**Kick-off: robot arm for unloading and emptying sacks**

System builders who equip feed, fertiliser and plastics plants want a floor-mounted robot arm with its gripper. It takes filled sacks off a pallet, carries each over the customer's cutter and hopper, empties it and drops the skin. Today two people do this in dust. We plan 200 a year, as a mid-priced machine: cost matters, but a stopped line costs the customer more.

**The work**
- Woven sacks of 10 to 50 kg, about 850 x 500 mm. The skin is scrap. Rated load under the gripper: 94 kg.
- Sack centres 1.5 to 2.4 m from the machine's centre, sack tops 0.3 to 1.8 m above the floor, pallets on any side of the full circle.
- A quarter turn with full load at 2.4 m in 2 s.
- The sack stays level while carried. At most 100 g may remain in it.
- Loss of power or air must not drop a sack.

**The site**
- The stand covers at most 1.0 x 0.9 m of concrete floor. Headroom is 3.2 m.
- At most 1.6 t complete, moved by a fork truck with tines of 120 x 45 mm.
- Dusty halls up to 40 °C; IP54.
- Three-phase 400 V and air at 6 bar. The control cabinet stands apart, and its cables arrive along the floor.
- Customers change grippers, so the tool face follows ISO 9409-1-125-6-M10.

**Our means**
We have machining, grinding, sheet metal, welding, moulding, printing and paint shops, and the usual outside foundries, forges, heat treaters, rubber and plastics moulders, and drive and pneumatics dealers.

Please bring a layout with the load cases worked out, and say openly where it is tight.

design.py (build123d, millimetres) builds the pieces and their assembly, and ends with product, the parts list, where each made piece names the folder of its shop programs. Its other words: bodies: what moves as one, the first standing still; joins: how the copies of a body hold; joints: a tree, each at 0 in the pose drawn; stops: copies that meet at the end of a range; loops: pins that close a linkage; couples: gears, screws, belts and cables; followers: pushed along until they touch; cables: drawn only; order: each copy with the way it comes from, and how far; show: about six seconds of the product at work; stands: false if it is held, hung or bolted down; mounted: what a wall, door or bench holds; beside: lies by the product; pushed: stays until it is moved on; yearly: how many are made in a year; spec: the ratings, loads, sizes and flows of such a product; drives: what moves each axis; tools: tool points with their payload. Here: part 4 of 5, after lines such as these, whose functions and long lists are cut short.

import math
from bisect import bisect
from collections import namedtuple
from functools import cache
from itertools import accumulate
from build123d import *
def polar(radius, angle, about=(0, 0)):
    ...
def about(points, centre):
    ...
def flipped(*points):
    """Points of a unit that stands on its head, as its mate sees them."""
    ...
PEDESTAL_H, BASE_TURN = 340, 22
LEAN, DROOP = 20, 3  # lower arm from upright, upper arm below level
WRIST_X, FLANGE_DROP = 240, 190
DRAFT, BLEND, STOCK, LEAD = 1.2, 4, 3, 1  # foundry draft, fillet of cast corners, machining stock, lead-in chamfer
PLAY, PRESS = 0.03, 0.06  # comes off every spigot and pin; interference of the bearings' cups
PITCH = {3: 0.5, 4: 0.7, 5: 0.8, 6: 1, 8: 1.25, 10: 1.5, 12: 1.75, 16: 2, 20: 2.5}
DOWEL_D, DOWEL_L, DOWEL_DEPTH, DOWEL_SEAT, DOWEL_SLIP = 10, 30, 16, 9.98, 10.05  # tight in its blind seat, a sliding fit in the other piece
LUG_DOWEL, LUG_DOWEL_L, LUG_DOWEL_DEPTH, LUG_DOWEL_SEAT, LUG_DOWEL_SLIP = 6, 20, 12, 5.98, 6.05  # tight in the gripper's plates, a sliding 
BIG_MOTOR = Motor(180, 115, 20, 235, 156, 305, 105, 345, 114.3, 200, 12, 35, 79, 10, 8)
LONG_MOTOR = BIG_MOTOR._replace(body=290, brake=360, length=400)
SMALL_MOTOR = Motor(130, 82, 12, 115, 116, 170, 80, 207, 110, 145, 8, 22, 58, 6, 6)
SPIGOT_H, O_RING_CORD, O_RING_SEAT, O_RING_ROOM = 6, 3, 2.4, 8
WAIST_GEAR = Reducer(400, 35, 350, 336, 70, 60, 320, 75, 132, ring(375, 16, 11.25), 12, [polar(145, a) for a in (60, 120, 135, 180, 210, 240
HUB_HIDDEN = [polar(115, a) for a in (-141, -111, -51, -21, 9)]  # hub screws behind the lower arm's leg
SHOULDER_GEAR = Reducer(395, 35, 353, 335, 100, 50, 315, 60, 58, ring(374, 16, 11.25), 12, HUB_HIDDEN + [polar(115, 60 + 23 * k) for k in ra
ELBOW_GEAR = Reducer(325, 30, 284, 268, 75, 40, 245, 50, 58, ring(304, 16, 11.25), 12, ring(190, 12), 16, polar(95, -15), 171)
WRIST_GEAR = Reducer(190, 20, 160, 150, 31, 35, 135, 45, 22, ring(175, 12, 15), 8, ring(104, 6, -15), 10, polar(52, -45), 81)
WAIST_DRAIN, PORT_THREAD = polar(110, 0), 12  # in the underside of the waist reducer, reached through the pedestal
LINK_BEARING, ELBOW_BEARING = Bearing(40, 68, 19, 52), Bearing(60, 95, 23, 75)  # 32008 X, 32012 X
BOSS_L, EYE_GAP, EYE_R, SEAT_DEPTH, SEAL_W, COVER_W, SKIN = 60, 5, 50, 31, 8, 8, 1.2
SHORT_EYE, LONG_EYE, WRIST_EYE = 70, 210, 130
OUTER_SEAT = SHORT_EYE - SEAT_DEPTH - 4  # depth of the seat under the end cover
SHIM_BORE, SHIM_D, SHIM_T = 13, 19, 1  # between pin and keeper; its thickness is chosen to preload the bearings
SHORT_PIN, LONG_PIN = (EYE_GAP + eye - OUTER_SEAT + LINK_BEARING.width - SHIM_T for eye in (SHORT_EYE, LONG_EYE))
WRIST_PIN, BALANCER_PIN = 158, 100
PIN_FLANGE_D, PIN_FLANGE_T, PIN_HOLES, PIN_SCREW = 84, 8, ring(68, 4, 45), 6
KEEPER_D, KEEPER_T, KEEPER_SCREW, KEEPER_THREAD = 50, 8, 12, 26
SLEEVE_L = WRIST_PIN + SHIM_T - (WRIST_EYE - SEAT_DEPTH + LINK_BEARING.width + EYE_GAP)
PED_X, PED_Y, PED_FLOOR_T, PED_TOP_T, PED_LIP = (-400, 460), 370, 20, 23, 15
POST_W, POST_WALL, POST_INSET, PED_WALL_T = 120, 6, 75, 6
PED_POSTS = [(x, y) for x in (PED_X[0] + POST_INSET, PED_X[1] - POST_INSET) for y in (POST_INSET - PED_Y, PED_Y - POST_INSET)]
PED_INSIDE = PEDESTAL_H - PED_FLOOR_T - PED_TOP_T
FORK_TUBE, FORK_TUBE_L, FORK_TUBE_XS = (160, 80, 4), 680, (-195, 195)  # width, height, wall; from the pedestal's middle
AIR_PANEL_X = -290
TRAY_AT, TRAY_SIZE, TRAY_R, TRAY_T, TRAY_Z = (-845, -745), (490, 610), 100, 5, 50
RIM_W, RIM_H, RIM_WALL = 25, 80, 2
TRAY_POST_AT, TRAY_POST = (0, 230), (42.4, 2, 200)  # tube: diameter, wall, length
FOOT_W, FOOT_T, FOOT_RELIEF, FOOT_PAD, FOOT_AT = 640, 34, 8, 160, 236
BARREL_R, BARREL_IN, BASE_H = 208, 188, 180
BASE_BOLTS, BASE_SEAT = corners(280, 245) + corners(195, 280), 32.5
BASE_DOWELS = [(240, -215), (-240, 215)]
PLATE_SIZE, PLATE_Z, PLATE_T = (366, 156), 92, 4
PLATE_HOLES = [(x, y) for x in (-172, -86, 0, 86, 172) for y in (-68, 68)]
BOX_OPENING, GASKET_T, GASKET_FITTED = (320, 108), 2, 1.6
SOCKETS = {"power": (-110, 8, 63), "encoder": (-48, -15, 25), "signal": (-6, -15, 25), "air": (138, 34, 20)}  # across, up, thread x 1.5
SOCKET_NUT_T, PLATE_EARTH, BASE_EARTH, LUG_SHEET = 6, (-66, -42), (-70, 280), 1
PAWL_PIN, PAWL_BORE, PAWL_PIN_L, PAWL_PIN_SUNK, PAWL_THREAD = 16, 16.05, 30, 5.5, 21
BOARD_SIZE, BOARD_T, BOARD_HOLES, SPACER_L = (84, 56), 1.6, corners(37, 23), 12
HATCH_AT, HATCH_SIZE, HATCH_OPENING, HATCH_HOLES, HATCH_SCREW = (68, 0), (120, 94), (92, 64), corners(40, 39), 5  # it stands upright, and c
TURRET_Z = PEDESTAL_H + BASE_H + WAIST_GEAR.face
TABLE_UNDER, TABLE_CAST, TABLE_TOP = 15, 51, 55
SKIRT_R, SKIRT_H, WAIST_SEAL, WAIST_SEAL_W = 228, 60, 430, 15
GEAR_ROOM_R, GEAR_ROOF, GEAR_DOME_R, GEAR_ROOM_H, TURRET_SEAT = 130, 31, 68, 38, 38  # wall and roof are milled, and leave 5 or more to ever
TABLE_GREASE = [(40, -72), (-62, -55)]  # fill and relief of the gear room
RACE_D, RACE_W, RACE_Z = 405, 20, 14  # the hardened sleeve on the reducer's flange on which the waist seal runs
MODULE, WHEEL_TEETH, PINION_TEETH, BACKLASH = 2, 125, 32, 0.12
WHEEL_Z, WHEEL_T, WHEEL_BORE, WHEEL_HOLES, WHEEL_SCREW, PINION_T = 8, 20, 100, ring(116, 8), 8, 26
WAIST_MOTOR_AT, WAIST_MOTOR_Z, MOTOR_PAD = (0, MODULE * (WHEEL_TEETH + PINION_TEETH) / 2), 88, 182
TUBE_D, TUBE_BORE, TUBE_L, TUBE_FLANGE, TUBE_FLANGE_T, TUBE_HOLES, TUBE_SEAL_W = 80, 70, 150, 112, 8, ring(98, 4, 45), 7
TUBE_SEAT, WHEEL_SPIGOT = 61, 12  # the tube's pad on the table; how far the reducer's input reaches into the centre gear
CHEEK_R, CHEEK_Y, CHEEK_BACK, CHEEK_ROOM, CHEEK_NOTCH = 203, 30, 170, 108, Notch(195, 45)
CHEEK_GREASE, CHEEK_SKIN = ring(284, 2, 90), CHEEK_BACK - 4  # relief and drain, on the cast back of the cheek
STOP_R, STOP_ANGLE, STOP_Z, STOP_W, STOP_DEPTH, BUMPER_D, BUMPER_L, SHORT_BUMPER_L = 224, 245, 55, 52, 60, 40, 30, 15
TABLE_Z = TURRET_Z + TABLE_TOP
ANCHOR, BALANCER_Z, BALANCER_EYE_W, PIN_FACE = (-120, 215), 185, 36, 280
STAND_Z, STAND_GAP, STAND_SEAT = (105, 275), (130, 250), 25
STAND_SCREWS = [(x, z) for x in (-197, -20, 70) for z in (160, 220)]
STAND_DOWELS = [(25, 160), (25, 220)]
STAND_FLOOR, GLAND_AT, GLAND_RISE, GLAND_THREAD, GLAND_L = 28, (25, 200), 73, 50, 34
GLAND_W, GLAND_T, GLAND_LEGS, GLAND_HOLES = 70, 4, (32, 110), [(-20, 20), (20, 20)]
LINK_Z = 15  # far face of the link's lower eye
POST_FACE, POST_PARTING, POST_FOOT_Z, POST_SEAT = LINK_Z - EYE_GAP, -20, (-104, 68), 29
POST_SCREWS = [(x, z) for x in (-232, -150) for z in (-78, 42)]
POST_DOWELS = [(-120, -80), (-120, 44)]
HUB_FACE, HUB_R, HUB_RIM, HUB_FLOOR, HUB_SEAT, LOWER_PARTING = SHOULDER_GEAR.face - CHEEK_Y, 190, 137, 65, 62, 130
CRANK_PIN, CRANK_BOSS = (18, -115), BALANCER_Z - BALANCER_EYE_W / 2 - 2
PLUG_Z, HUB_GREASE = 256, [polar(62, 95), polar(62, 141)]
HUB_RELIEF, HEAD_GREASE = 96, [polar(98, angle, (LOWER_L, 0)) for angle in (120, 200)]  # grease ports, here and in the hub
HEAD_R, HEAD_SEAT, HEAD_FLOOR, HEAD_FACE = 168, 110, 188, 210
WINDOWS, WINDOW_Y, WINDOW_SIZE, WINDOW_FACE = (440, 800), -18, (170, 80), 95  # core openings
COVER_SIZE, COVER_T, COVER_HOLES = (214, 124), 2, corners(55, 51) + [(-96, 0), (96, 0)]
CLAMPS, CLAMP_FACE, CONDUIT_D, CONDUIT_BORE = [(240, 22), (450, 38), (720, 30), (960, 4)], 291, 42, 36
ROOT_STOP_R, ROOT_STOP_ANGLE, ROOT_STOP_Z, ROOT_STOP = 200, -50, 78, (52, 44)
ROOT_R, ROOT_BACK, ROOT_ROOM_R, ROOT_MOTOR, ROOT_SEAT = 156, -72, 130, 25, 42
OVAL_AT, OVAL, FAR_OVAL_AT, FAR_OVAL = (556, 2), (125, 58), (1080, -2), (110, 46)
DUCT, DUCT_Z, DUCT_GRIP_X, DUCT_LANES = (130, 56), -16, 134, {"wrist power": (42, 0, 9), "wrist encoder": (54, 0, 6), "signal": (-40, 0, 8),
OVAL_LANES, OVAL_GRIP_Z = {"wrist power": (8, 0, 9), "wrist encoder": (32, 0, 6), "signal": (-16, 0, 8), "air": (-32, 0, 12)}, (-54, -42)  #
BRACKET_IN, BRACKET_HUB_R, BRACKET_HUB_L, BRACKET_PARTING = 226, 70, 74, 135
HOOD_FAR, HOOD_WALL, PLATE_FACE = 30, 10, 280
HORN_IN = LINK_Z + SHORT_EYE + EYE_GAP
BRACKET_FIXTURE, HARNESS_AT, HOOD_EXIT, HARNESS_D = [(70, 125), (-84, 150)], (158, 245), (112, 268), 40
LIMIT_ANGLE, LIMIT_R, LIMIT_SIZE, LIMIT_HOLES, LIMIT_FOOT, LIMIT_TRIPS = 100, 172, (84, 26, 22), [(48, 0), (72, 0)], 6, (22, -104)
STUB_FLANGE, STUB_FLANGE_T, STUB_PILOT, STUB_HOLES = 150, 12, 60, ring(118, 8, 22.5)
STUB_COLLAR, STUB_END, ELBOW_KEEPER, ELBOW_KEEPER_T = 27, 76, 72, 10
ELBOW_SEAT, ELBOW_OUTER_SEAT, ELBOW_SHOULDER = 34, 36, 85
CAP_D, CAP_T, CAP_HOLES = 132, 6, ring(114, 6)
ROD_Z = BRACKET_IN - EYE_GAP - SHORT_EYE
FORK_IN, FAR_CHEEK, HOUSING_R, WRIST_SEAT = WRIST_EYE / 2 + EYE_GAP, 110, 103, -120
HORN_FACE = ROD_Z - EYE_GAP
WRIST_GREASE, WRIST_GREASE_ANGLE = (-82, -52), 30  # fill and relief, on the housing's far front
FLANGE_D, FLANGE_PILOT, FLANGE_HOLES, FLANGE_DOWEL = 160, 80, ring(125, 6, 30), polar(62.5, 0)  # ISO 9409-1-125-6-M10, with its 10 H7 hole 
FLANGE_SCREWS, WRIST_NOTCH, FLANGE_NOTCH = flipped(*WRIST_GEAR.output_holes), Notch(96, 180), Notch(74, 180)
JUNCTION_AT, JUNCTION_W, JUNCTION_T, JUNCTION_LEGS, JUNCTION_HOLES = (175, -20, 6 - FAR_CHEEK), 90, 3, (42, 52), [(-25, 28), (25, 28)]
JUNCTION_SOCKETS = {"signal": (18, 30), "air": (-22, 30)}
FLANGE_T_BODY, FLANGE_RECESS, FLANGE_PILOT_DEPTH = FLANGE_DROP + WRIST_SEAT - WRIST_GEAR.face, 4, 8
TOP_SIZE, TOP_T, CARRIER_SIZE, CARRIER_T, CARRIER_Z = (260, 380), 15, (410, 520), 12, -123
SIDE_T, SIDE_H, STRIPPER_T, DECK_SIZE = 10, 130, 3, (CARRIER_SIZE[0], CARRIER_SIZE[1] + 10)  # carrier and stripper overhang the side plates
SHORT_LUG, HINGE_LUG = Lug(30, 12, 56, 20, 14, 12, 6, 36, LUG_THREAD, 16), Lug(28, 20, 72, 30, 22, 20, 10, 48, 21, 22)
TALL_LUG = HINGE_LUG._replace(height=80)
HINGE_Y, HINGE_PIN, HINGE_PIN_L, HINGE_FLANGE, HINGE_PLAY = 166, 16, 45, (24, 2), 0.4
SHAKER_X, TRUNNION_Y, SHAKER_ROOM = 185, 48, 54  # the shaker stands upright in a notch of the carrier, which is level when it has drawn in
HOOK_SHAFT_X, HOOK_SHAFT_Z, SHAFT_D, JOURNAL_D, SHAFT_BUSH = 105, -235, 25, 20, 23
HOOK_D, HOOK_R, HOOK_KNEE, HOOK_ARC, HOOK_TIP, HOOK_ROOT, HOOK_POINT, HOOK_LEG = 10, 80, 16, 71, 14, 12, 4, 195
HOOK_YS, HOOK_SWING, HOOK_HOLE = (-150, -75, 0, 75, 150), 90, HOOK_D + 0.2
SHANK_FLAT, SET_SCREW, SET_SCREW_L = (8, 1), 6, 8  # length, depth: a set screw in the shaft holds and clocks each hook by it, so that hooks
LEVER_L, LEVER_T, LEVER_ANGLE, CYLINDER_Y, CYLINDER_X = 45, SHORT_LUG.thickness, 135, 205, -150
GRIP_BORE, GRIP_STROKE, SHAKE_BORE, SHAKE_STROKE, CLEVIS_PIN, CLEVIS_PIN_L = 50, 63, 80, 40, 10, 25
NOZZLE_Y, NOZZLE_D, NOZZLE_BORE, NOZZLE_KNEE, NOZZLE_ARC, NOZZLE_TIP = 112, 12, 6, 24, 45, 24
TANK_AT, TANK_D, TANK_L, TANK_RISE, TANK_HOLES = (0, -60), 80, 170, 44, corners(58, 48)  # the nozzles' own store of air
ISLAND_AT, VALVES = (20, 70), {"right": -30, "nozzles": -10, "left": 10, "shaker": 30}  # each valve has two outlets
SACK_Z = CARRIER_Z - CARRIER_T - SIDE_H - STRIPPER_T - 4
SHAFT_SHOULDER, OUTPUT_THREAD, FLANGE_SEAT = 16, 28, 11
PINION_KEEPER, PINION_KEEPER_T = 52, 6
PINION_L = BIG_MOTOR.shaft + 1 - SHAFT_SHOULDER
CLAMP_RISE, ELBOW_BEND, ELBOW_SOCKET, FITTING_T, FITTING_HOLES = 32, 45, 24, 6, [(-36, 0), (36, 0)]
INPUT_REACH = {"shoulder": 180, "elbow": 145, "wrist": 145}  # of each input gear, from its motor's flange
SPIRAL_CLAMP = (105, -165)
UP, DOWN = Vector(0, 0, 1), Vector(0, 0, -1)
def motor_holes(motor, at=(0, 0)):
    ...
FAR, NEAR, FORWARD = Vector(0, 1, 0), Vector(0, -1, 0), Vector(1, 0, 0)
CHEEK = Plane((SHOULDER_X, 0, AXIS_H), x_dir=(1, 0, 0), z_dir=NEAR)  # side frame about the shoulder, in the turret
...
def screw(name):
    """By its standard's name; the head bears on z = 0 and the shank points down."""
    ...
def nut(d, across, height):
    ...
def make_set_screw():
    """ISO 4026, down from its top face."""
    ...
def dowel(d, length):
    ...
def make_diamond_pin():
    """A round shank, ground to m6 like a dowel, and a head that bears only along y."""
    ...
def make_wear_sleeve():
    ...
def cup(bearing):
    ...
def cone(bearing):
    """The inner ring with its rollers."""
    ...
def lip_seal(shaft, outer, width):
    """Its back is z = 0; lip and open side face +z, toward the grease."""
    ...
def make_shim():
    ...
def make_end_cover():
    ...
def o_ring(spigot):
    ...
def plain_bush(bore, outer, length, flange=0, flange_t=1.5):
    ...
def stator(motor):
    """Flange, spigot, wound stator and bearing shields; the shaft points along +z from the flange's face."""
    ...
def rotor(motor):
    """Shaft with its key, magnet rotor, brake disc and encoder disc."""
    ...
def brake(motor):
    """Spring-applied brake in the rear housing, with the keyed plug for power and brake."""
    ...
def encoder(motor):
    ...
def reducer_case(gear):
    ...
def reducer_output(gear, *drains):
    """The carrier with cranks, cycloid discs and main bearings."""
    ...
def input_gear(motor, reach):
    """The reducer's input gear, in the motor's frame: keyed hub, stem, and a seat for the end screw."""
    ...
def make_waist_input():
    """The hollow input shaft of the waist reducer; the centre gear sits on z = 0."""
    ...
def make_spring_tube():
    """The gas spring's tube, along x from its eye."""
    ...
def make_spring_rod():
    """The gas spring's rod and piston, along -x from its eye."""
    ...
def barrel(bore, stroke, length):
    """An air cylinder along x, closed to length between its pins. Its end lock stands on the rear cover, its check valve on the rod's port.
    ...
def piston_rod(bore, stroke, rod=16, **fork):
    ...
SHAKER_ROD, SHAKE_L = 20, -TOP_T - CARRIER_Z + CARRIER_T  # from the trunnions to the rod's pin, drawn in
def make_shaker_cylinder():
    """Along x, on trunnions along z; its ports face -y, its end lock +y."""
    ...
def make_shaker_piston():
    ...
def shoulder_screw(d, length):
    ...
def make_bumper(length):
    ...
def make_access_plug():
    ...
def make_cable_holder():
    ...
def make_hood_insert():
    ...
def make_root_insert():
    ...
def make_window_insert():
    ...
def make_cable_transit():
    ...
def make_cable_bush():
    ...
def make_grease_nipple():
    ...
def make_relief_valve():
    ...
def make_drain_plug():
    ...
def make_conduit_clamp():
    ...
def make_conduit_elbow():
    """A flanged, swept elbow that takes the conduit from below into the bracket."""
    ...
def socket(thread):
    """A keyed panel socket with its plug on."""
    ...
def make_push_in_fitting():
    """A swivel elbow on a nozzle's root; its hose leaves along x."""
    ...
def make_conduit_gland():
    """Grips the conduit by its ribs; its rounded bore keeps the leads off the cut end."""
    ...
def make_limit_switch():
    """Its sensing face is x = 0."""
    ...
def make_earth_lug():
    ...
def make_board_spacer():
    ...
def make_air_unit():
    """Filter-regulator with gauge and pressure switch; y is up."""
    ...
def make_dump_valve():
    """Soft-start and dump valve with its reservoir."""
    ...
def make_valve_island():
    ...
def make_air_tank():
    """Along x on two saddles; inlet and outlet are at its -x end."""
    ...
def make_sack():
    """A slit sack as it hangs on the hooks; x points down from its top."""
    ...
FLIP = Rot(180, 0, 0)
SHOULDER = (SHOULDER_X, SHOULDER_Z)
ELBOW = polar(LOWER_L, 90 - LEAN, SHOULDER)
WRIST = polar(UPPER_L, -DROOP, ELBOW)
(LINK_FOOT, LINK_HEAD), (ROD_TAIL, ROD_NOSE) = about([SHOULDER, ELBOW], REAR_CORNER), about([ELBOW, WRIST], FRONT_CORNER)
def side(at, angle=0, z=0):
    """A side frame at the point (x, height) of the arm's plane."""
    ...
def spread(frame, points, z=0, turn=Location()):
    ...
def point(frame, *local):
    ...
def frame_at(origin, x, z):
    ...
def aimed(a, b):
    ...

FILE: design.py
FLOOR = Rot(0, 0, BASE_TURN)
BASE = FLOOR * Pos(0, 0, PEDESTAL_H)
TRAY = FLOOR * Pos(*TRAY_AT, 0)
REAR_PLATE, TRANSIT = BASE * REAR_FACE.location * Pos(0, 0, -GASKET_FITTED), BASE * BULKHEAD.location
HATCH = REAR_PLATE * HATCH_ON_PLATE * Pos(0, 0, -PLATE_T - GASKET_FITTED)  # its inner face
BOARD = HATCH * Pos(0, 0, SPACER_L)
WALL_Z = PED_FLOOR_T + PED_INSIDE / 2
AIR_PANEL = FLOOR * frame_at((AIR_PANEL_X, 0, WALL_Z), NEAR, -FORWARD)
TURRET = Pos(0, 0, TURRET_Z)
ON_TABLE = side((0, TABLE_Z))
LOWER, UPPER, BRACKET, HAND = side(SHOULDER, 90 - LEAN), side(ELBOW, -DROOP), side(ELBOW), side(WRIST)
HEAD_FRAME = LOWER * Pos(*ELBOW_AT, 0)
GRIPPER = Pos(WRIST[0] + WRIST_X, 0, WRIST[1] - FLANGE_DROP)
STANDING = Rot(-90, 0, 0)  # turns a screw upright in a side frame

# Seats of the reducers' cases and outputs, and of the motors' flanges
WAIST_CASE, WAIST_OUTPUT = BASE * Pos(0, 0, BASE_H), Pos(0, 0, PEDESTAL_H + BASE_H)
SHOULDER_CASE, SHOULDER_OUTPUT = side(SHOULDER, 0, -CHEEK_Y), LOWER * Pos(0, 0, -CHEEK_Y)
ELBOW_CASE, ELBOW_OUTPUT = (frame * Pos(0, 0, HEAD_SEAT) * FLIP for frame in (HEAD_FRAME, UPPER))
WRIST_CASE = HAND * SPINDLE.location * Pos(0, 0, WRIST_SEAT) * FLIP
WAIST_MOTOR = TURRET * Pos(*WAIST_MOTOR_AT, WAIST_MOTOR_Z) * Rot(0, 0, 180) * FLIP
SHOULDER_MOTOR = side(SHOULDER, 180, -CHEEK_BACK)
ELBOW_MOTOR = UPPER * Pos(0, 0, ROOT_MOTOR)
WRIST_MOTOR = HAND * SPINDLE.location * Rot(0, 0, 180) * FLIP
PINION = WAIST_MOTOR * Pos(0, 0, SHAFT_SHOULDER + PINION_L) * FLIP
WHEEL = TURRET * Pos(0, 0, WHEEL_Z) * Rot(0, 0, 90 + 180 / WHEEL_TEETH)

# Pivots: frame, the body that holds the pin, the body of the eye, the eye's length
Pivot = namedtuple("Pivot", "frame pin eye length")
PIVOTS = {"link foot": Pivot(side(LINK_FOOT, 0, POST_FACE), "turret", "link", SHORT_EYE), "link head": Pivot(side(LINK_HEAD, 0, HORN_IN) * FLIP, "bracket", "link", LONG_EYE),
          "rod tail": Pivot(side(ROD_TAIL, 0, BRACKET_IN) * FLIP, "bracket", "rod", SHORT_EYE), "rod nose": Pivot(side(ROD_NOSE, 0, HORN_FACE), "wrist", "rod", SHORT_EYE),
          "wrist": Pivot(side(WRIST, 0, FORK_IN) * FLIP, "wrist", "upper arm", WRIST_EYE)}
STUB = HEAD_FRAME * Pos(0, 0, HEAD_FACE)
SPRING_ANCHOR, SPRING_PIN = (ANCHOR[0], ANCHOR[1] + TABLE_Z), point(LOWER, *CRANK_PIN)[::2]
SPRING_TUBE_AT, SPRING_ROD_AT = (side(at, aimed(SPRING_ANCHOR, SPRING_PIN), BALANCER_Z) for at in (SPRING_ANCHOR, SPRING_PIN))

# Gripper: the left hook shaft is the right one turned half round
HALVES = {"right": GRIPPER, "left": GRIPPER * Rot(0, 0, 180)}
CARRIER_UNDER = CARRIER_Z - CARRIER_T
STRIPPER_Z = CARRIER_UNDER - SIDE_H - STRIPPER_T
ISLAND, TANK = (GRIPPER * Pos(*at, CARRIER_Z) for at in (ISLAND_AT, TANK_AT))
HINGE_Z, TRUNNION_Z = -TOP_T - TALL_LUG.height, CARRIER_UNDER - HINGE_LUG.height
SHAKER_BARREL, SHAKER_PIN = (GRIPPER * side((SHAKER_X, z), 90) for z in (TRUNNION_Z, TRUNNION_Z + SHAKE_L))
HOOK_AXIS = (HOOK_SHAFT_X, HOOK_SHAFT_Z)
GRIP_ANCHOR, GRIP_PIN = (CYLINDER_X, CARRIER_UNDER - SHORT_LUG.height), polar(LEVER_L, LEVER_ANGLE, HOOK_AXIS)
GRIP_L = math.dist(GRIP_ANCHOR, GRIP_PIN)


def lugs_on(lug, seats, z, up, outward):
    """Lugs that reach along up; their bushes go in from the outer side (1) or the inner (-1)."""
    faces = [FAR * outward * math.copysign(1, y) for _, y in seats]
    return [GRIPPER * frame_at(Vector(x, y, z) + face * lug.thickness / 2, face.cross(up), -face) for (x, y), face in zip(seats, faces)]


def diamond(frame, at, other=(0, 0)):
    """A diamond pin, relieved toward the pilot or the round dowel that it works with."""
    return frame * Pos(at[0], at[1], -DOWEL_L / 2) * Rot(0, 0, aimed(other, at))


# Sets of like copies: name, then the piece, its body and its places
SETS = {}


def fit(name, piece, body, places):
    SETS[name] = (piece, body, places if isinstance(places, list) else [places])


def placed(name, piece):
    return [place * piece for kind, _, spots in SETS.values() if kind == name for place in spots]


def copies(*names):
    """The copies' names of these sets."""
    found, count = {}, {}
    for name, (piece, _, spots) in SETS.items():
        first = count.get(piece, 0)
        found[name], count[piece] = [f"{piece}-{first + k + 1}" for k in range(len(spots))], first + len(spots)
    return [copy for name in names for copy in found[name]]


def one(name):
    return copies(name)[0]


# Pedestal, tray and base
fit("pedestal posts", "Pedestal post", "frame", spread(FLOOR, PED_POSTS, PED_FLOOR_T))
fit("side walls", "Side wall", "frame", [FLOOR * frame_at((PED_MIDDLE[0], way * (PED_Y - 45), WALL_Z), FORWARD * -way, FAR * way) for way in (1, -1)])
fit("fork tubes", "Fork tube", "frame", [FLOOR * frame_at((PED_MIDDLE[0] + x, 0, PED_FLOOR_T + FORK_TUBE[1] / 2), FORWARD, NEAR) for x in FORK_TUBE_XS])
fit("tray rims", "Tray rim", "frame", [TRAY * Pos(0, 0, RIM_H / 2) * Rot(0, 0, angle) for angle in (0, 180)])
fit("cable bushes", "Cable bush", "frame", [TRAY * Pos(*TRAY_POST_AT, TRAY_Z + TRAY_POST[2]), TRAY * Pos(*TRAY_POST_AT, TRAY_Z - TRAY_T) * FLIP])
fit("air screws", "Screw M6x10", "frame", spread(AIR_PANEL, PANEL_HOLES, PED_WALL_T + 4))
for name, body, frame, pair in (("base", "frame", BASE, BASE_DOWELS), ("stand", "turret", Pos(0, 0, TABLE_Z), flipped(*STAND_DOWELS)), ("post", "turret", Pos(0, 0, TABLE_Z), flipped(*POST_DOWELS))):
    fit(f"{name} dowel", "Dowel", body, frame * Pos(*pair[0], -DOWEL_L / 2))
    fit(f"{name} diamond", "Diamond pin", body, diamond(frame, pair[1], pair[0]))
fit("base bolts", "Screw M20x55", "frame", spread(BASE, BASE_BOLTS, BASE_SEAT))
fit("plate screws", "Button screw M6x16", "frame", spread(REAR_PLATE, PLATE_HOLES, -PLATE_T, FLIP))
fit("board spacers", "Board spacer", "frame", spread(HATCH, BOARD_HOLES))
fit("board screws", "Screw M3x6", "frame", spread(BOARD, BOARD_HOLES, BOARD_T))
fit("hatch screws", "Button screw M5x10", "frame", spread(HATCH, HATCH_HOLES, -PLATE_T, FLIP))
JUNCTION = HAND * Pos(JUNCTION_AT) * Rot(0, 180, 0)
WRIST_SOCKETS = {name: JUNCTION * frame_at((x, -2 * JUNCTION_T, z), FORWARD, NEAR) for name, (x, z) in JUNCTION_SOCKETS.items()}
for name, (x, y, d) in SOCKETS.items():
    piece = "Air coupling" if name == "air" else f"{name.capitalize()} socket"
    fit(f"{name} socket", piece, "frame", REAR_PLATE * Pos(x, y, -PLATE_T) * FLIP)
    fit(f"{name} socket nut", f"Socket nut M{d}", "frame", REAR_PLATE * Pos(x, y, 0))
    if name in WRIST_SOCKETS:
        fit(f"wrist {name} socket", piece, "wrist", WRIST_SOCKETS[name])
        fit(f"wrist {name} nut", f"Socket nut M{d}", "wrist", WRIST_SOCKETS[name] * Pos(0, 0, -JUNCTION_T) * FLIP)
EARTH_POINTS = {"plate": REAR_PLATE * Pos(*PLATE_EARTH, 0), "base": BASE * Pos(*BASE_EARTH, FOOT_T) * Rot(0, 0, 90)}
for name, frame in EARTH_POINTS.items():
    fit(f"{name} earth lug", "Earth lug", "frame", frame)
fit("earth stud", "Button screw M6x16", "frame", EARTH_POINTS["plate"] * Pos(0, 0, -PLATE_T) * FLIP)
fit("earth nut", "Locknut M6", "frame", EARTH_POINTS["plate"] * Pos(0, 0, LUG_SHEET))
fit("earth screw", "Screw M6x12", "frame", EARTH_POINTS["base"] * Pos(0, 0, LUG_SHEET))
fit("pawl bumpers", "Bumper", "frame", [BASE * seat for seat in PAWL_STOPS])

# Axis 1
fit("waist case screws", "Screw M12x55", "frame", spread(WAIST_CASE, WAIST_GEAR.case_holes, WAIST_GEAR.flange))
fit("wheel screws", "Button screw M8x30", "centre gear", spread(WHEEL, WHEEL_HOLES, WHEEL_T))
fit("table screws", "Screw M16x60", "turret", spread(TURRET, WAIST_GEAR.output_holes, TURRET_SEAT))
fit("tube screws", "Screw M5x16", "turret", spread(TURRET, TUBE_HOLES, TUBE_SEAT + TUBE_FLANGE_T))
fit("pinion screw", "Sunk screw M8x25", "waist rotor", PINION * FLIP * Pos(0, 0, PINION_KEEPER_T))
fit("stand screws", "Screw M12x45", "turret", [ON_TABLE * Pos(at) * STANDING for at in along_y(STAND_SCREWS, STAND_SEAT)])
fit("post screws", "Screw M16x50", "turret", [ON_TABLE * Pos(at) * STANDING for at in along_y(POST_SCREWS, POST_SEAT)])
GLAND_BRACKET = Pos(GLAND_AT[0], -GLAND_AT[1], TABLE_Z + STAND_FLOOR)
GLAND = GLAND_BRACKET * frame_at((0, -2 * GLAND_T, GLAND_RISE), FORWARD, NEAR)
fit("gland screws", "Screw M6x12", "turret", spread(GLAND_BRACKET, GLAND_HOLES, GLAND_T))
fit("stop bumpers", "Short bumper", "turret", [TURRET * STOP * turn * Pos(0, 0, STOP_W / 2) for turn in (Location(), FLIP)])

# Motors
for axis, frame, body, kind in (("waist", WAIST_MOTOR, "turret", "Servo"), ("shoulder", SHOULDER_MOTOR, "turret", "Shoulder servo"), ("elbow", ELBOW_MOTOR, "upper arm", "Elbow servo")):
    for part in ("stator", "brake", "encoder"):
        fit(f"{axis} {part}", f"{kind} {part}", body, frame)
    fit(f"{axis} rotor", f"{kind} rotor", f"{axis} rotor", frame)
    fit(f"{axis} ring", "Motor O-ring", body, frame * Pos(0, 0, O_RING_SEAT / 2))
    fit(f"{axis} motor screws", "Screw M12x35", body, spread(frame, motor_holes(BIG_MOTOR), -BIG_MOTOR.flange, FLIP))
fit("wrist motor screws", "Screw M8x25", "wrist", spread(WRIST_MOTOR, motor_holes(SMALL_MOTOR), -SMALL_MOTOR.flange, FLIP))
fit("shoulder end screw", "Screw M8x30", "shoulder rotor", SHOULDER_MOTOR * Pos(0, 0, BIG_MOTOR.shaft + 10))
fit("elbow end screw", "Screw M8x30", "elbow rotor", ELBOW_MOTOR * Pos(0, 0, BIG_MOTOR.shaft + 10))
fit("wrist end screw", "Screw M6x25", "wrist rotor", WRIST_MOTOR * Pos(0, 0, SMALL_MOTOR.shaft + 10))

# Axes 2, 3 and 4
fit("shoulder case screws", "Screw M12x55", "turret", spread(SHOULDER_CASE, SHOULDER_GEAR.case_holes, SHOULDER_GEAR.flange))
fit("hub screws", "Screw M16x55", "lower arm", spread(LOWER, SHOULDER_GEAR.output_holes, HUB_SEAT))
fit("access plugs", "Access plug", "lower arm", spread(LOWER, HUB_HIDDEN, PLUG_Z))
fit("arm covers", "Arm cover", "lower arm", spread(LOWER, [(x, WINDOW_Y) for x in WINDOWS], WINDOW_FACE - COVER_T))
fit("cover screws", "Button screw M6x12", "lower arm", [place for x in WINDOWS for place in spread(LOWER, about(COVER_HOLES, (x, WINDOW_Y)), WINDOW_FACE - COVER_T, FLIP)])
fit("conduit clamps", "Conduit clamp", "lower arm", spread(LOWER, CLAMPS, CLAMP_FACE))
fit("root bumpers", "Bumper", "upper arm", [UPPER * ROOT_POST * turn * Pos(0, 0, ROOT_STOP[1] / 2) for turn in (Location(), FLIP)])
fit("limit screws", "Screw M5x16", "bracket", spread(BRACKET * LIMIT_SEAT, LIMIT_HOLES, LIMIT_FOOT))
fit("elbow case screws", "Screw M12x50", "lower arm", spread(ELBOW_CASE, ELBOW_GEAR.case_holes, ELBOW_GEAR.flange))
fit("root screws", "Screw M16x40", "upper arm", spread(UPPER, ELBOW_GEAR.output_holes, ROOT_SEAT, FLIP))
fit("wrist case screws", "Screw M8x35", "wrist", spread(WRIST_CASE, WRIST_GEAR.case_holes, WRIST_GEAR.flange))
fit("flange screws", "Screw M10x35", "flange", spread(GRIPPER, FLANGE_SCREWS, FLANGE_SEAT, FLIP))
fit("junction screws", "Screw M6x12", "wrist", spread(JUNCTION, JUNCTION_HOLES, JUNCTION_T))
OUTPUTS = {"Waist": (WAIST_GEAR, WAIST_OUTPUT, "turret"), "Shoulder": (SHOULDER_GEAR, SHOULDER_OUTPUT, "lower arm"), "Elbow": (ELBOW_GEAR, ELBOW_OUTPUT, "upper arm"), "Wrist": (WRIST_GEAR, WRIST_CASE, "flange")}
for axis, (gear, frame, body) in OUTPUTS.items():
    fit(f"{axis.lower()} diamond", "Diamond pin", body, diamond(frame * Pos(0, 0, gear.face), gear.dowel))

# Each reducer has a nipple, a relief valve, and a drain on its other side, so that new grease pushes the old through it
TABLE_PORTS, CHEEK_PORTS = spread(TURRET, TABLE_GREASE, TABLE_CAST), spread(TURRET * CHEEK.location, CHEEK_GREASE, -CHEEK_SKIN, FLIP)
HUB_PORTS, HEAD_PORTS, WRIST_PORTS = spread(LOWER, HUB_GREASE, HUB_FLOOR), spread(LOWER, HEAD_GREASE, HEAD_FACE + STOCK), spread(HAND * WRIST_PORT, [(0, y) for y in WRIST_GREASE])
GREASE = {"waist": [("turret", TABLE_PORTS[0]), ("turret", TABLE_PORTS[1]), ("turret", WAIST_OUTPUT * Pos(*WAIST_DRAIN, -WAIST_GEAR.rear) * FLIP)],
          "shoulder": [("lower arm", HUB_PORTS[0]), ("turret", CHEEK_PORTS[0]), ("turret", CHEEK_PORTS[1])],
          "elbow": [("upper arm", UPPER * ROOT_PORT), ("lower arm", HEAD_PORTS[0]), ("lower arm", HEAD_PORTS[1])],
          "wrist": [("wrist", WRIST_PORTS[0]), ("wrist", WRIST_PORTS[1]), ("flange", GRIPPER * Pos(0, 0, FLANGE_PILOT_DEPTH) * FLIP)]}
for axis, ports in GREASE.items():
    for (name, piece), (body, frame) in zip((("nipple", "Grease nipple"), ("relief", "Relief valve"), ("drain", "Drain plug")), ports):
        fit(f"{axis} {name}", piece, body, frame)
fit("hub plug", "Drain plug", "lower arm", HUB_PORTS[1])

# Pivots
for name, (frame, pin, eye, length) in PIVOTS.items():
    end = {SHORT_EYE: SHORT_PIN, LONG_EYE: LONG_PIN, WRIST_EYE: WRIST_PIN}[length] + SHIM_T
    outer = EYE_GAP + length - (SEAT_DEPTH if name == "wrist" else OUTER_SEAT)
    seats = [frame * Pos(0, 0, EYE_GAP + SEAT_DEPTH) * FLIP, frame * Pos(0, 0, outer)]
    fit(f"{name} pin", {SHORT_EYE: "Short pin", LONG_EYE: "Long pin", WRIST_EYE: "Wrist pin"}[length], pin, frame)
    fit(f"{name} pin screws", "Screw M6x20", pin, spread(frame, PIN_HOLES, -BOSS_L - PIN_FLANGE_T, FLIP))
    for k, seat in enumerate(seats):
        fit(f"{name} cup {k}", "Bearing cup", eye, seat)
        fit(f"{name} cone {k}", "Bearing cone", pin, seat)
    fit(f"{name} seal", "Pivot seal", eye, frame * Pos(0, 0, EYE_GAP + LEAD))
    fit(f"{name} shim", "Shim", pin, frame * Pos(0, 0, end - SHIM_T))
    fit(f"{name} keeper", "Keeper", pin, frame * Pos(0, 0, end))
    fit(f"{name} keeper screw", "Sunk screw M12x30", pin, frame * Pos(0, 0, end + KEEPER_T))
    fit(f"{name} closure", *(("Pivot seal", eye, frame * Pos(0, 0, EYE_GAP + length - LEAD) * FLIP) if name == "wrist" else ("End cover", eye, frame * Pos(0, 0, EYE_GAP + length - COVER_W))))
for name, at, angle, body in (("anchor", SPRING_ANCHOR, 0, "turret"), ("crank", SPRING_PIN, 90 - LEAN, "lower arm")):
    frame = side(at, angle, PIN_FACE - BOSS_L) * FLIP
    fit(f"{name} pin", "Balancer pin", body, frame)
    fit(f"{name} nipple", "Grease nipple", body, frame * Pos(0, 0, -BOSS_L - PIN_FLANGE_T) * FLIP)
    fit(f"{name} pin screws", "Screw M6x20", body, spread(frame, PIN_HOLES, -BOSS_L - PIN_FLANGE_T, FLIP))
for k, seat in enumerate((BRACKET * Pos(0, 0, BRACKET_IN + ELBOW_SEAT) * FLIP, BRACKET * Pos(0, 0, BRACKET_IN + BRACKET_HUB_L - ELBOW_OUTER_SEAT))):
    fit(f"elbow cup {k}", "Elbow bearing cup", "bracket", seat)
    fit(f"elbow cone {k}", "Elbow bearing cone", "lower arm", seat)
fit("stub screws", "Sunk screw M10x30", "lower arm", spread(STUB, STUB_HOLES, STUB_FLANGE_T))
fit("elbow shim", "Shim", "lower arm", STUB * Pos(0, 0, STUB_END))
fit("elbow keeper screw", "Sunk screw M12x30", "lower arm", STUB * Pos(0, 0, STUB_END + SHIM_T + ELBOW_KEEPER_T))
fit("cap screws", "Button screw M6x16", "bracket", spread(BRACKET, CAP_HOLES, BRACKET_IN + BRACKET_HUB_L + CAP_T))
CONDUIT_ELBOW, HOOD_GRIP, WINDOW_GRIP = BRACKET * Pos(*HARNESS_AT, PLATE_FACE), BRACKET * Pos(*HOOD_EXIT, HOOD_FAR), UPPER * Pos(*FAR_OVAL_AT, OVAL_GRIP_Z[0])
DUCT_GRIP = UPPER * frame_at((DUCT_GRIP_X, 0, DUCT_Z), FAR, FORWARD)
fit("fitting screws", "Screw M5x16", "bracket", spread(CONDUIT_ELBOW, FITTING_HOLES, FITTING_T))

# Gripper
SPIRAL_HOLDER = GRIPPER * Pos(*SPIRAL_CLAMP, 0) * Rot(0, 0, -90)

fit("tool diamond", "Diamond pin", "flange", diamond(GRIPPER, FLANGE_DOWEL))
fit("tool screws", "Screw M10x25", "flange", spread(GRIPPER, FLANGE_HOLES, -TOP_T, FLIP))
fit("spiral clamp", "Conduit clamp", "flange", SPIRAL_HOLDER)
LUGS = {"top hinge": ("Tall lug", TALL_LUG, "flange", TOP_HINGE_LUGS, -TOP_T, DOWN, 1), "rod": ("Hinge lug", HINGE_LUG, "flange", ROD_LUGS, -TOP_T, DOWN, 1),
        "carrier hinge": ("Hinge lug", HINGE_LUG, "carrier", CARRIER_HINGE_LUGS, CARRIER_Z, UP, -1), "trunnion": ("Hinge lug", HINGE_LUG, "carrier", TRUNNION_LUGS, CARRIER_UNDER, DOWN, -1),
        "anchor": ("Short lug", SHORT_LUG, "carrier", ANCHOR_LUGS, CARRIER_UNDER, DOWN, 1)}
for name, (piece, lug, body, seats, z, up, outward) in LUGS.items():
    frames, under = lugs_on(lug, seats, z, up, outward), TOP_T if body == "flange" else CARRIER_T
    fit(f"{name} lugs", piece, body, frames)
    fit(f"{name} bushes", "Clevis bush" if lug is SHORT_LUG else "Hinge bush", body, [frame * Pos(0, lug.height, 0) for frame in frames])
    fit(f"{name} lug screws", "Screw M6x25" if lug is SHORT_LUG else "Screw M10x30", body, spread(GRIPPER, lug_holes(lug, seats), z - up.Z * under, FLIP if up is UP else Location()))
    fit(f"{name} dowels", "Lug dowel", body, spread(GRIPPER, lug_dowels(lug, seats), z - LUG_DOWEL_L / 2))
fit("side dowels", "Lug dowel", "carrier", spread(GRIPPER, SIDE_PINS, CARRIER_UNDER - LUG_DOWEL_L / 2))
fit("island screws", "Screw M6x12", "carrier", spread(GRIPPER, ISLAND_HOLES + TANK_SCREWS, CARRIER_Z + 4))
fit("side screws", "Screw M6x25", "carrier", spread(GRIPPER, SIDE_HOLES, CARRIER_Z))
fit("stripper screws", "Button screw M6x12", "carrier", spread(GRIPPER, SIDE_HOLES, STRIPPER_Z, FLIP))
for name, half in HALVES.items():
    plate_at = half * side((0, CARRIER_UNDER - SIDE_H), 0, CARRIER_SIZE[1] / 2 - SIDE_T)
    slope = aimed(GRIP_ANCHOR, GRIP_PIN)
    fit(f"{name} side plate", "Side plate", "carrier", plate_at)
    fit(f"{name} shaft bushes", "Shaft bush", "carrier", spread(plate_at, SHAFT_SEATS))
    fit(f"{name} shaft", "Hook shaft", f"{name} hooks", half * side(HOOK_AXIS, HOOK_LEG))
    fit(f"{name} hooks", "Hook", f"{name} hooks", [half * side(HOOK_AXIS, HOOK_LEG, z) for z in HOOK_YS])
    shanks = [*((z, HOOK_D) for z in HOOK_YS), (NOZZLE_Y, NOZZLE_D)]
    fit(f"{name} set screws", "Set screw M6x8", f"{name} hooks", [half * side(HOOK_AXIS, HOOK_LEG, z) * Pos(0, SHANK_FLAT[1] - d / 2 - SET_SCREW_L) * Rot(90, 0, 0) for z, d in shanks])
    fit(f"{name} nozzle", "Nozzle", f"{name} hooks", half * side(HOOK_AXIS, HOOK_LEG, NOZZLE_Y))
    fit(f"{name} nozzle fitting", "Push-in fitting", f"{name} hooks", half * side(HOOK_AXIS, HOOK_LEG, NOZZLE_Y) * frame_at((-SHAFT_D / 2, 0, 0), DOWN, -FORWARD))
    fit(f"{name} lever", "Lever", f"{name} hooks", half * side(HOOK_AXIS, LEVER_ANGLE, -CYLINDER_Y - LEVER_T / 2))
    fit(f"{name} lever bush", "Clevis bush", f"{name} hooks", half * side(GRIP_PIN, 0, -CYLINDER_Y - LEVER_T / 2))
    fit(f"{name} barrel", "Grip cylinder", f"{name} barrel", half * side(GRIP_ANCHOR, slope, -CYLINDER_Y))
    fit(f"{name} piston", "Grip piston", f"{name} piston", half * side(GRIP_PIN, slope, -CYLINDER_Y))
    for part, at in (("barrel", GRIP_ANCHOR), ("piston", GRIP_PIN)):
        fit(f"{name} {part} pin", "Clevis pin", f"{name} {part}", half * side(at, 0, CLEVIS_PIN_L / 2 - CYLINDER_Y))
        fit(f"{name} {part} nut", "Locknut M8", f"{name} {part}", half * side(at, 0, -CLEVIS_PIN_L / 2 - CYLINDER_Y) * FLIP)
for name, body, frame in (("shaker piston", "shaker piston", SHAKER_PIN), *((f"{name} hinge", "flange", half * side((0, HINGE_Z), 0, HINGE_Y)) for name, half in HALVES.items())):
    fit(f"{name} pin", "Hinge pin", body, frame * Pos(0, 0, HINGE_PIN_L / 2))
    fit(f"{name} nut", "Locknut M12", body, frame * Pos(0, 0, -HINGE_PIN_L / 2) * FLIP)


if __name__ == "__main__":
    assembly = Compound(children=[
        FLOOR * make_floor_plate(),  # Floor plate-1
        *placed("Pedestal post", make_pedestal_post()),  # Pedestal post
        *placed("Side wall", make_side_wall()),  # Side wall
        *placed("Fork tube", make_fork_tube()),  # Fork tube
        FLOOR * frame_at((PED_X[1] - 45, 0, WALL_Z), FAR, FORWARD) * make_end_wall(),  # End wall-1
        AIR_PANEL * make_air_panel(),  # Air panel-1
        BASE * Pos(0, 0, -PED_TOP_T) * make_top_plate(),  # Top plate-1
        AIR_PANEL * Pos(*PANEL_SEATS[0], PED_WALL_T) * make_air_unit(),  # Air unit-1
        AIR_PANEL * Pos(*PANEL_SEATS[1], PED_WALL_T) * make_dump_valve(),  # Dump valve-1
        TRAY * Pos(0, 0, TRAY_Z - TRAY_T) * make_tray_pan(),  # Tray pan-1
        *placed("Tray rim", make_tray_rim()),  # Tray rim
        TRAY * Pos(*TRAY_POST_AT, TRAY_Z) * make_tray_post(),  # Tray post-1
        *placed("Cable bush", make_cable_bush()),  # Cable bush
        BASE * make_base(),  # Base-1
        REAR_PLATE * Pos(0, 0, (GASKET_FITTED - GASKET_T) / 2) * make_box_gasket(),  # Box gasket-1
        REAR_PLATE * Pos(0, 0, -PLATE_T) * make_connector_plate(),  # Connector plate-1
        *placed("Power socket", socket(SOCKETS["power"][2])),  # Power socket
        *placed("Encoder socket", socket(SOCKETS["encoder"][2])),  # Encoder socket
        *placed("Signal socket", socket(SOCKETS["signal"][2])),  # Signal socket
        *placed("Air coupling", socket(SOCKETS["air"][2])),  # Air coupling
        *placed("Socket nut M63", nut(63, 70, SOCKET_NUT_T)),  # Socket nut M63
        *placed("Socket nut M25", nut(25, 30, SOCKET_NUT_T)),  # Socket nut M25
        *placed("Socket nut M20", nut(20, 24, SOCKET_NUT_T)),  # Socket nut M20
        *placed("Earth lug", make_earth_lug()),  # Earth lug
        TRANSIT * make_cable_transit(),  # Cable transit-1
        BASE * PAWL_AT * Pos(0, 0, PLAY) * make_stop_pawl(),  # Stop pawl-1
        BASE * PAWL_AT * Pos(0, 0, PAWL_PIN_L - PAWL_PIN_SUNK) * shoulder_screw(PAWL_PIN, PAWL_PIN_L),  # Pawl pin-1
        *placed("Board spacer", make_board_spacer()),  # Board spacer
        HATCH * Pos(0, 0, (GASKET_FITTED - GASKET_T) / 2) * make_hatch_gasket(),  # Hatch gasket-1
        HATCH * Pos(0, 0, -PLATE_T) * make_battery_hatch(),  # Battery hatch-1
        BOARD * make_battery_board(),  # Battery board-1
        WAIST_CASE * reducer_case(WAIST_GEAR),  # Waist reducer case-1
        WAIST_OUTPUT * reducer_output(WAIST_GEAR, WAIST_DRAIN),  # Waist reducer output-1
        WAIST_CASE * Pos(0, 0, RACE_Z) * make_wear_sleeve(),  # Wear sleeve-1
        WHEEL * make_waist_input(),  # Waist reducer input-1
        WHEEL * make_centre_gear(),  # Centre gear-1
        WHEEL * Pos(0, 0, WHEEL_SPIGOT) * lip_seal(TUBE_D, WHEEL_BORE, TUBE_SEAL_W),  # Tube seal-1
        TURRET * make_turret(),  # Turret-1
        TURRET * Pos(0, 0, 2 - SKIRT_H) * lip_seal(RACE_D, WAIST_SEAL, WAIST_SEAL_W),  # Waist seal-1
        TURRET * Pos(0, 0, TUBE_SEAT - O_RING_SEAT / 2) * o_ring(TUBE_D),  # Tube O-ring-1
        TURRET * Pos(0, 0, TUBE_SEAT) * make_cable_tube(),  # Cable tube-1
        TURRET * Pos(0, 0, TUBE_SEAT - 32) * make_cable_holder(),  # Cable holder-1
        PINION * make_pinion(),  # Pinion-1
        PINION * FLIP * make_pinion_keeper(),  # Pinion keeper-1
        ON_TABLE * make_balancer_stand(),  # Balancer stand-1
        ON_TABLE * make_link_post(),  # Link post-1
        *placed("Servo stator", stator(BIG_MOTOR)),  # Servo stator
        *placed("Servo rotor", rotor(BIG_MOTOR)),  # Servo rotor
        *placed("Servo brake", brake(BIG_MOTOR)),  # Servo brake
        *placed("Servo encoder", encoder(BIG_MOTOR)),  # Servo encoder
        *placed("Shoulder servo stator", stator(LONG_MOTOR)),  # Shoulder servo stator
        *placed("Shoulder servo rotor", rotor(LONG_MOTOR)),  # Shoulder servo rotor
        *placed("Shoulder servo brake", brake(LONG_MOTOR)),  # Shoulder servo brake
        *placed("Shoulder servo encoder", encoder(LONG_MOTOR)),  # Shoulder servo encoder
        *placed("Motor O-ring", o_ring(BIG_MOTOR.spigot)),  # Motor O-ring
        SHOULDER_CASE * reducer_case(SHOULDER_GEAR),  # Shoulder reducer case-1
        SHOULDER_OUTPUT * reducer_output(SHOULDER_GEAR),  # Shoulder reducer output-1
        SHOULDER_MOTOR * input_gear(BIG_MOTOR, INPUT_REACH["shoulder"]),  # Shoulder reducer input-1
        LOWER * make_lower_arm(),  # Lower arm-1
        *placed("Arm cover", make_arm_cover()),  # Arm cover
        SPRING_TUBE_AT * make_spring_tube(),  # Balancer tube-1
        SPRING_ROD_AT * make_spring_rod(),  # Balancer rod-1
        *placed("Balancer pin", make_balancer_pin()),  # Balancer pin
        ELBOW_CASE * reducer_case(ELBOW_GEAR),  # Elbow reducer case-1
        ELBOW_OUTPUT * reducer_output(ELBOW_GEAR),  # Elbow reducer output-1
        ELBOW_MOTOR * input_gear(BIG_MOTOR, INPUT_REACH["elbow"]),  # Elbow reducer input-1
        *placed("Elbow servo stator", stator(BIG_MOTOR)),  # Elbow servo stator
        *placed("Elbow servo rotor", rotor(BIG_MOTOR)),  # Elbow servo rotor
        *placed("Elbow servo brake", brake(BIG_MOTOR)),  # Elbow servo brake
        *placed("Elbow servo encoder", encoder(BIG_MOTOR)),  # Elbow servo encoder
        UPPER * make_upper_arm(),  # Upper arm-1
        DUCT_GRIP * make_root_insert(),  # Root insert-1
        WINDOW_GRIP * make_window_insert(),  # Window insert-1
        STUB * make_elbow_stub(),  # Elbow stub-1
        BRACKET * make_elbow_bracket(),  # Elbow bracket-1
        *placed("Elbow bearing cup", cup(ELBOW_BEARING)),  # Elbow bearing cup
        *placed("Elbow bearing cone", cone(ELBOW_BEARING)),  # Elbow bearing cone
        BRACKET * Pos(0, 0, BRACKET_IN + LEAD) * lip_seal(ELBOW_BEARING.collar, ELBOW_BEARING.d, SEAL_W),  # Elbow seal-1
        STUB * Pos(0, 0, STUB_END + SHIM_T) * make_elbow_keeper(),  # Elbow keeper-1
        BRACKET * Pos(0, 0, BRACKET_IN + BRACKET_HUB_L) * make_elbow_cap(),  # Elbow cap-1
        side(LINK_FOOT, 90 - LEAN, LINK_Z) * make_bowed_link(),  # Bowed link-1
        side(ROD_TAIL, -DROOP, ROD_Z) * make_upper_rod(),  # Upper rod-1
        *placed("Short pin", make_short_pin()),  # Short pin
        *placed("Long pin", make_long_pin()),  # Long pin
        *placed("Wrist pin", make_wrist_pin()),  # Wrist pin
        *placed("Bearing cup", cup(LINK_BEARING)),  # Bearing cup
        *placed("Bearing cone", cone(LINK_BEARING)),  # Bearing cone
        *placed("Pivot seal", lip_seal(LINK_BEARING.collar, LINK_BEARING.d, SEAL_W)),  # Pivot seal
        *placed("Shim", make_shim()),  # Shim
        *placed("Keeper", make_keeper()),  # Keeper
        *placed("End cover", make_end_cover()),  # End cover
        PIVOTS["wrist"].frame * Pos(0, 0, WRIST_PIN + SHIM_T - SLEEVE_L) * make_wrist_sleeve(),  # Wrist sleeve-1
        HAND * make_wrist_housing(),  # Wrist housing-1
        JUNCTION * make_junction_bracket(),  # Junction bracket-1
        WRIST_MOTOR * stator(SMALL_MOTOR),  # Wrist servo stator-1
        WRIST_MOTOR * rotor(SMALL_MOTOR),  # Wrist servo rotor-1
        WRIST_MOTOR * brake(SMALL_MOTOR),  # Wrist servo brake-1
        WRIST_MOTOR * encoder(SMALL_MOTOR),  # Wrist servo encoder-1
        WRIST_MOTOR * Pos(0, 0, O_RING_SEAT / 2) * o_ring(SMALL_MOTOR.spigot),  # Wrist O-ring-1
        WRIST_CASE * reducer_case(WRIST_GEAR),  # Wrist reducer case-1
        WRIST_CASE * reducer_output(WRIST_GEAR),  # Wrist reducer output-1
        WRIST_MOTOR * input_gear(SMALL_MOTOR, INPUT_REACH["wrist"]),  # Wrist reducer input-1
        GRIPPER * make_tool_flange(),  # Tool flange-1
        GRIPPER * make_centring_ring(),  # Centring ring-1
        GRIPPER * Pos(0, 0, -TOP_T) * make_gripper_plate(),  # Gripper plate-1
        GRIPPER * Pos(0, 0, CARRIER_UNDER) * make_carrier(),  # Carrier-1
        *placed("Short lug", make_short_lug()),  # Short lug
        *placed("Hinge lug", make_hinge_lug()),  # Hinge lug
        *placed("Tall lug", make_tall_lug()),  # Tall lug
        *placed("Side plate", make_side_plate()),  # Side plate
        GRIPPER * Pos(0, 0, STRIPPER_Z) * make_stripper(),  # Stripper-1
        *placed("Hook shaft", make_hook_shaft()),  # Hook shaft
        *placed("Hook", make_hook()),  # Hook
        *placed("Lever", make_lever()),  # Lever
        *placed("Nozzle", make_nozzle()),  # Nozzle
        *placed("Grip cylinder", barrel(GRIP_BORE, GRIP_STROKE, GRIP_L)),  # Grip cylinder
        *placed("Grip piston", piston_rod(GRIP_BORE, GRIP_STROKE)),  # Grip piston
        SHAKER_BARREL * make_shaker_cylinder(),  # Shaker cylinder-1
        SHAKER_PIN * make_shaker_piston(),  # Shaker piston-1
        ISLAND * make_valve_island(),  # Valve island-1
        TANK * make_air_tank(),  # Air tank-1
        *placed("Clevis pin", shoulder_screw(CLEVIS_PIN, CLEVIS_PIN_L)),  # Clevis pin
        *placed("Hinge pin", shoulder_screw(HINGE_PIN, HINGE_PIN_L)),  # Hinge pin
        *placed("Clevis bush", plain_bush(CLEVIS_PIN, SHORT_LUG.bush, SHORT_LUG.thickness)),  # Clevis bush
        *placed("Hinge bush", plain_bush(HINGE_PIN, HINGE_LUG.bush, HINGE_LUG.thickness, *HINGE_FLANGE)),  # Hinge bush
        *placed("Shaft bush", plain_bush(JOURNAL_D, SHAFT_BUSH, SIDE_T, 30)),  # Shaft bush
        *placed("Bumper", make_bumper(BUMPER_L)),  # Bumper
        *placed("Short bumper", make_bumper(SHORT_BUMPER_L)),  # Short bumper
        *placed("Access plug", make_access_plug()),  # Access plug
        *placed("Grease nipple", make_grease_nipple()),  # Grease nipple
        *placed("Relief valve", make_relief_valve()),  # Relief valve
        *placed("Drain plug", make_drain_plug()),  # Drain plug
        *placed("Conduit clamp", make_conduit_clamp()),  # Conduit clamp
        HOOD_GRIP * make_hood_insert(),  # Hood insert-1
        BRACKET * LIMIT_SEAT * make_limit_switch(),  # Limit switch-1
        GLAND_BRACKET * make_gland_bracket(),  # Gland bracket-1
        GLAND * make_conduit_gland(),  # Conduit gland-1
        GLAND * Pos(0, 0, -GLAND_T) * FLIP * nut(GLAND_THREAD, 57, SOCKET_NUT_T),  # Gland nut-1
        CONDUIT_ELBOW * make_conduit_elbow(),  # Conduit elbow-1
        *placed("Dowel", dowel(DOWEL_D, DOWEL_L)),  # Dowel
        *placed("Lug dowel", dowel(LUG_DOWEL, LUG_DOWEL_L)),  # Lug dowel
        *placed("Diamond pin", make_diamond_pin()),  # Diamond pin
        *placed("Push-in fitting", make_push_in_fitting()),  # Push-in fitting
        *placed("Locknut M6", nut(6, 10, 7)),  # Locknut M6
        *placed("Locknut M8", nut(8, 13, 9.2)),  # Locknut M8
        *placed("Locknut M12", nut(12, 18, 14.4)),  # Locknut M12
        *placed("Set screw M6x8", make_set_screw()),  # Set screw M6x8
        *placed("Button screw M5x10", screw("ISO7380 M5x10")),  # Button screw M5x10
        *placed("Button screw M6x12", screw("ISO7380 M6x12")),  # Button screw M6x12
        *placed("Button screw M6x16", screw("ISO7380 M6x16")),  # Button screw M6x16
        *placed("Button screw M8x30", screw("ISO7380 M8x30")),  # Button screw M8x30
        *placed("Screw M3x6", screw("ISO4762 M3x6")),  # Screw M3x6
        *placed("Screw M5x16", screw("ISO4762 M5x16")),  # Screw M5x16
        *placed("Screw M6x10", screw("ISO4762 M6x10")),  # Screw M6x10
        *placed("Screw M6x12", screw("ISO4762 M6x12")),  # Screw M6x12
        *placed("Screw M6x20", screw("ISO4762 M6x20")),  # Screw M6x20
        *placed("Screw M6x25", screw("ISO4762 M6x25")),  # Screw M6x25
        *placed("Screw M8x25", screw("ISO4762 M8x25")),  # Screw M8x25
        *placed("Screw M8x30", screw("ISO4762 M8x30")),  # Screw M8x30
        *placed("Screw M8x35", screw("ISO4762 M8x35")),  # Screw M8x35
        *placed("Screw M10x25", screw("ISO4762 M10x25")),  # Screw M10x25
        *placed("Screw M10x30", screw("ISO4762 M10x30")),  # Screw M10x30
        *placed("Screw M10x35", screw("ISO4762 M10x35")),  # Screw M10x35
        *placed("Screw M12x35", screw("ISO4762 M12x35")),  # Screw M12x35
        *placed("Screw M12x45", screw("ISO4762 M12x45")),  # Screw M12x45
        *placed("Screw M12x50", screw("ISO4762 M12x50")),  # Screw M12x50
        *placed("Screw M12x55", screw("ISO4762 M12x55")),  # Screw M12x55
        *placed("Screw M16x40", screw("ISO4762 M16x40")),  # Screw M16x40
        *placed("Screw M16x50", screw("ISO4762 M16x50")),  # Screw M16x50
        *placed("Screw M16x55", screw("ISO4762 M16x55")),  # Screw M16x55
        *placed("Screw M16x60", screw("ISO4762 M16x60")),  # Screw M16x60
        *placed("Screw M20x55", screw("ISO4762 M20x55")),  # Screw M20x55
        *placed("Sunk screw M8x25", screw("ISO10642 M8x25")),  # Sunk screw M8x25
        *placed("Sunk screw M10x30", screw("ISO10642 M10x30")),  # Sunk screw M10x30
        *placed("Sunk screw M12x30", screw("ISO10642 M12x30")),  # Sunk screw M12x30
        GRIPPER * frame_at((0, 0, SACK_Z), DOWN, NEAR) * make_sack(),  # Sack-1
    ])


# ---- Pieces
YELLOW, PALE, TRAY_GREEN, BLACK = "#f7a600 paint", "#c9ccc4 paint", "#4a5553 paint", "#17181a paint"
IRON, CAST_ALU, STEEL, PIN_STEEL, C45 = "ductile iron", "aluminium A356", "mild steel S235", "alloy steel 42CrMo4", "steel C45"
GEAR_STEEL, ALU, STAINLESS, HOOK_STEEL, EPDM = "case-hardening steel 16MnCr5", "aluminium 6061-T6", "stainless steel 304", "stainless steel 420", "rubber EPDM"
STANDARDS = {"Screw": "ISO4762", "Button screw": "ISO7380", "Sunk screw": "ISO10642", "Set screw": "ISO4026"}


def made(material, finish, *names, **more):
    return {name: {"folder": name.lower().replace(" ", "_"), "material": material, "finish": finish, **more} for name in names}


def bought(name, finish, grams, material="steel", **more):
    return {"bought": name, "finish": finish, "material": material, "grams": grams, **more}


def thread(d, z0, z1, at=(0, 0), male=False, pitch=None):
    return {"male": male, "d": d, "pitch": pitch or PITCH[d], "from": [*at, z0], "to": [*at, z1]}


def servo(prefix, name, motor, finish, grams):
    parts = {f"{prefix} {part}": bought(name, finish, g) for part, g in zip(("stator", "rotor", "brake", "encoder"), grams)}
    parts[f"{prefix} rotor"].update(finish="steel", threads=[thread(motor.end_screw, motor.shaft, motor.shaft - 22)])
    return parts


def reducer(axis, name, gear, grams, *drains, **input_gear):
    threads = [thread(gear.output_screw, gear.face, gear.face - OUTPUT_THREAD, at) for at in gear.output_holes] + [thread(10, -gear.rear, PORT_THREAD - gear.rear, at) for at in drains]
    return {f"{axis} reducer case": bought(name, YELLOW, grams[0]), f"{axis} reducer output": bought(name, YELLOW, grams[1], threads=threads), f"{axis} reducer input": bought(name, "steel", grams[2], **input_gear)}


def panel_socket(name, which, finish, grams):
    return bought(name, finish, grams, "brass", threads=[thread(SOCKETS[which][2], 0, -12, male=True, pitch=1.5)])


GRIP_CYLINDER = f"air cylinder {GRIP_BORE} x {GRIP_STROKE}, 6 bar, with a sprung end lock that holds it drawn in (1300 N), pilot-operated check valve, clevises and reed switches"
SHAKER = f"air cylinder {SHAKE_BORE} x {SHAKE_STROKE}, 6 bar, cushioned at both ends, with a sprung end lock that holds it drawn in (3400 N), trunnions, rod clevis and reed switches"
BIG_SERVO, BIG_SERVO_GRAMS = "AC servo motor 5.5 kW 400 V, 35 N m, 3000 rpm at most, with shaft oil seal, thermal protector, 24 V brake and absolute encoder", (18500, 8500, 5500, 1000)
BALANCER = "gas balancer cylinder 15 kN pushed in, stroke 125, eyes with sealed needle bearings 40 that are greased through the pin"
PIECES = {
    **made(STEEL, PALE, "Floor plate", "Pedestal post", "Side wall", "Fork tube", "End wall", "Air panel", "Top plate"),
    **made(STEEL, TRAY_GREEN, "Tray pan", "Tray rim", "Tray post"),
    **made(IRON, YELLOW, "Base", "Turret", "Balancer stand", "Link post", "Lower arm", "Upper arm"),
    **made(CAST_ALU, YELLOW, "Elbow bracket", "Bowed link", "Upper rod", "Wrist housing"),
    **made(STEEL, BLACK, "Connector plate", "Battery hatch", "Stop pawl"), **made(EPDM, "black rubber", "Box gasket", "Hatch gasket"),
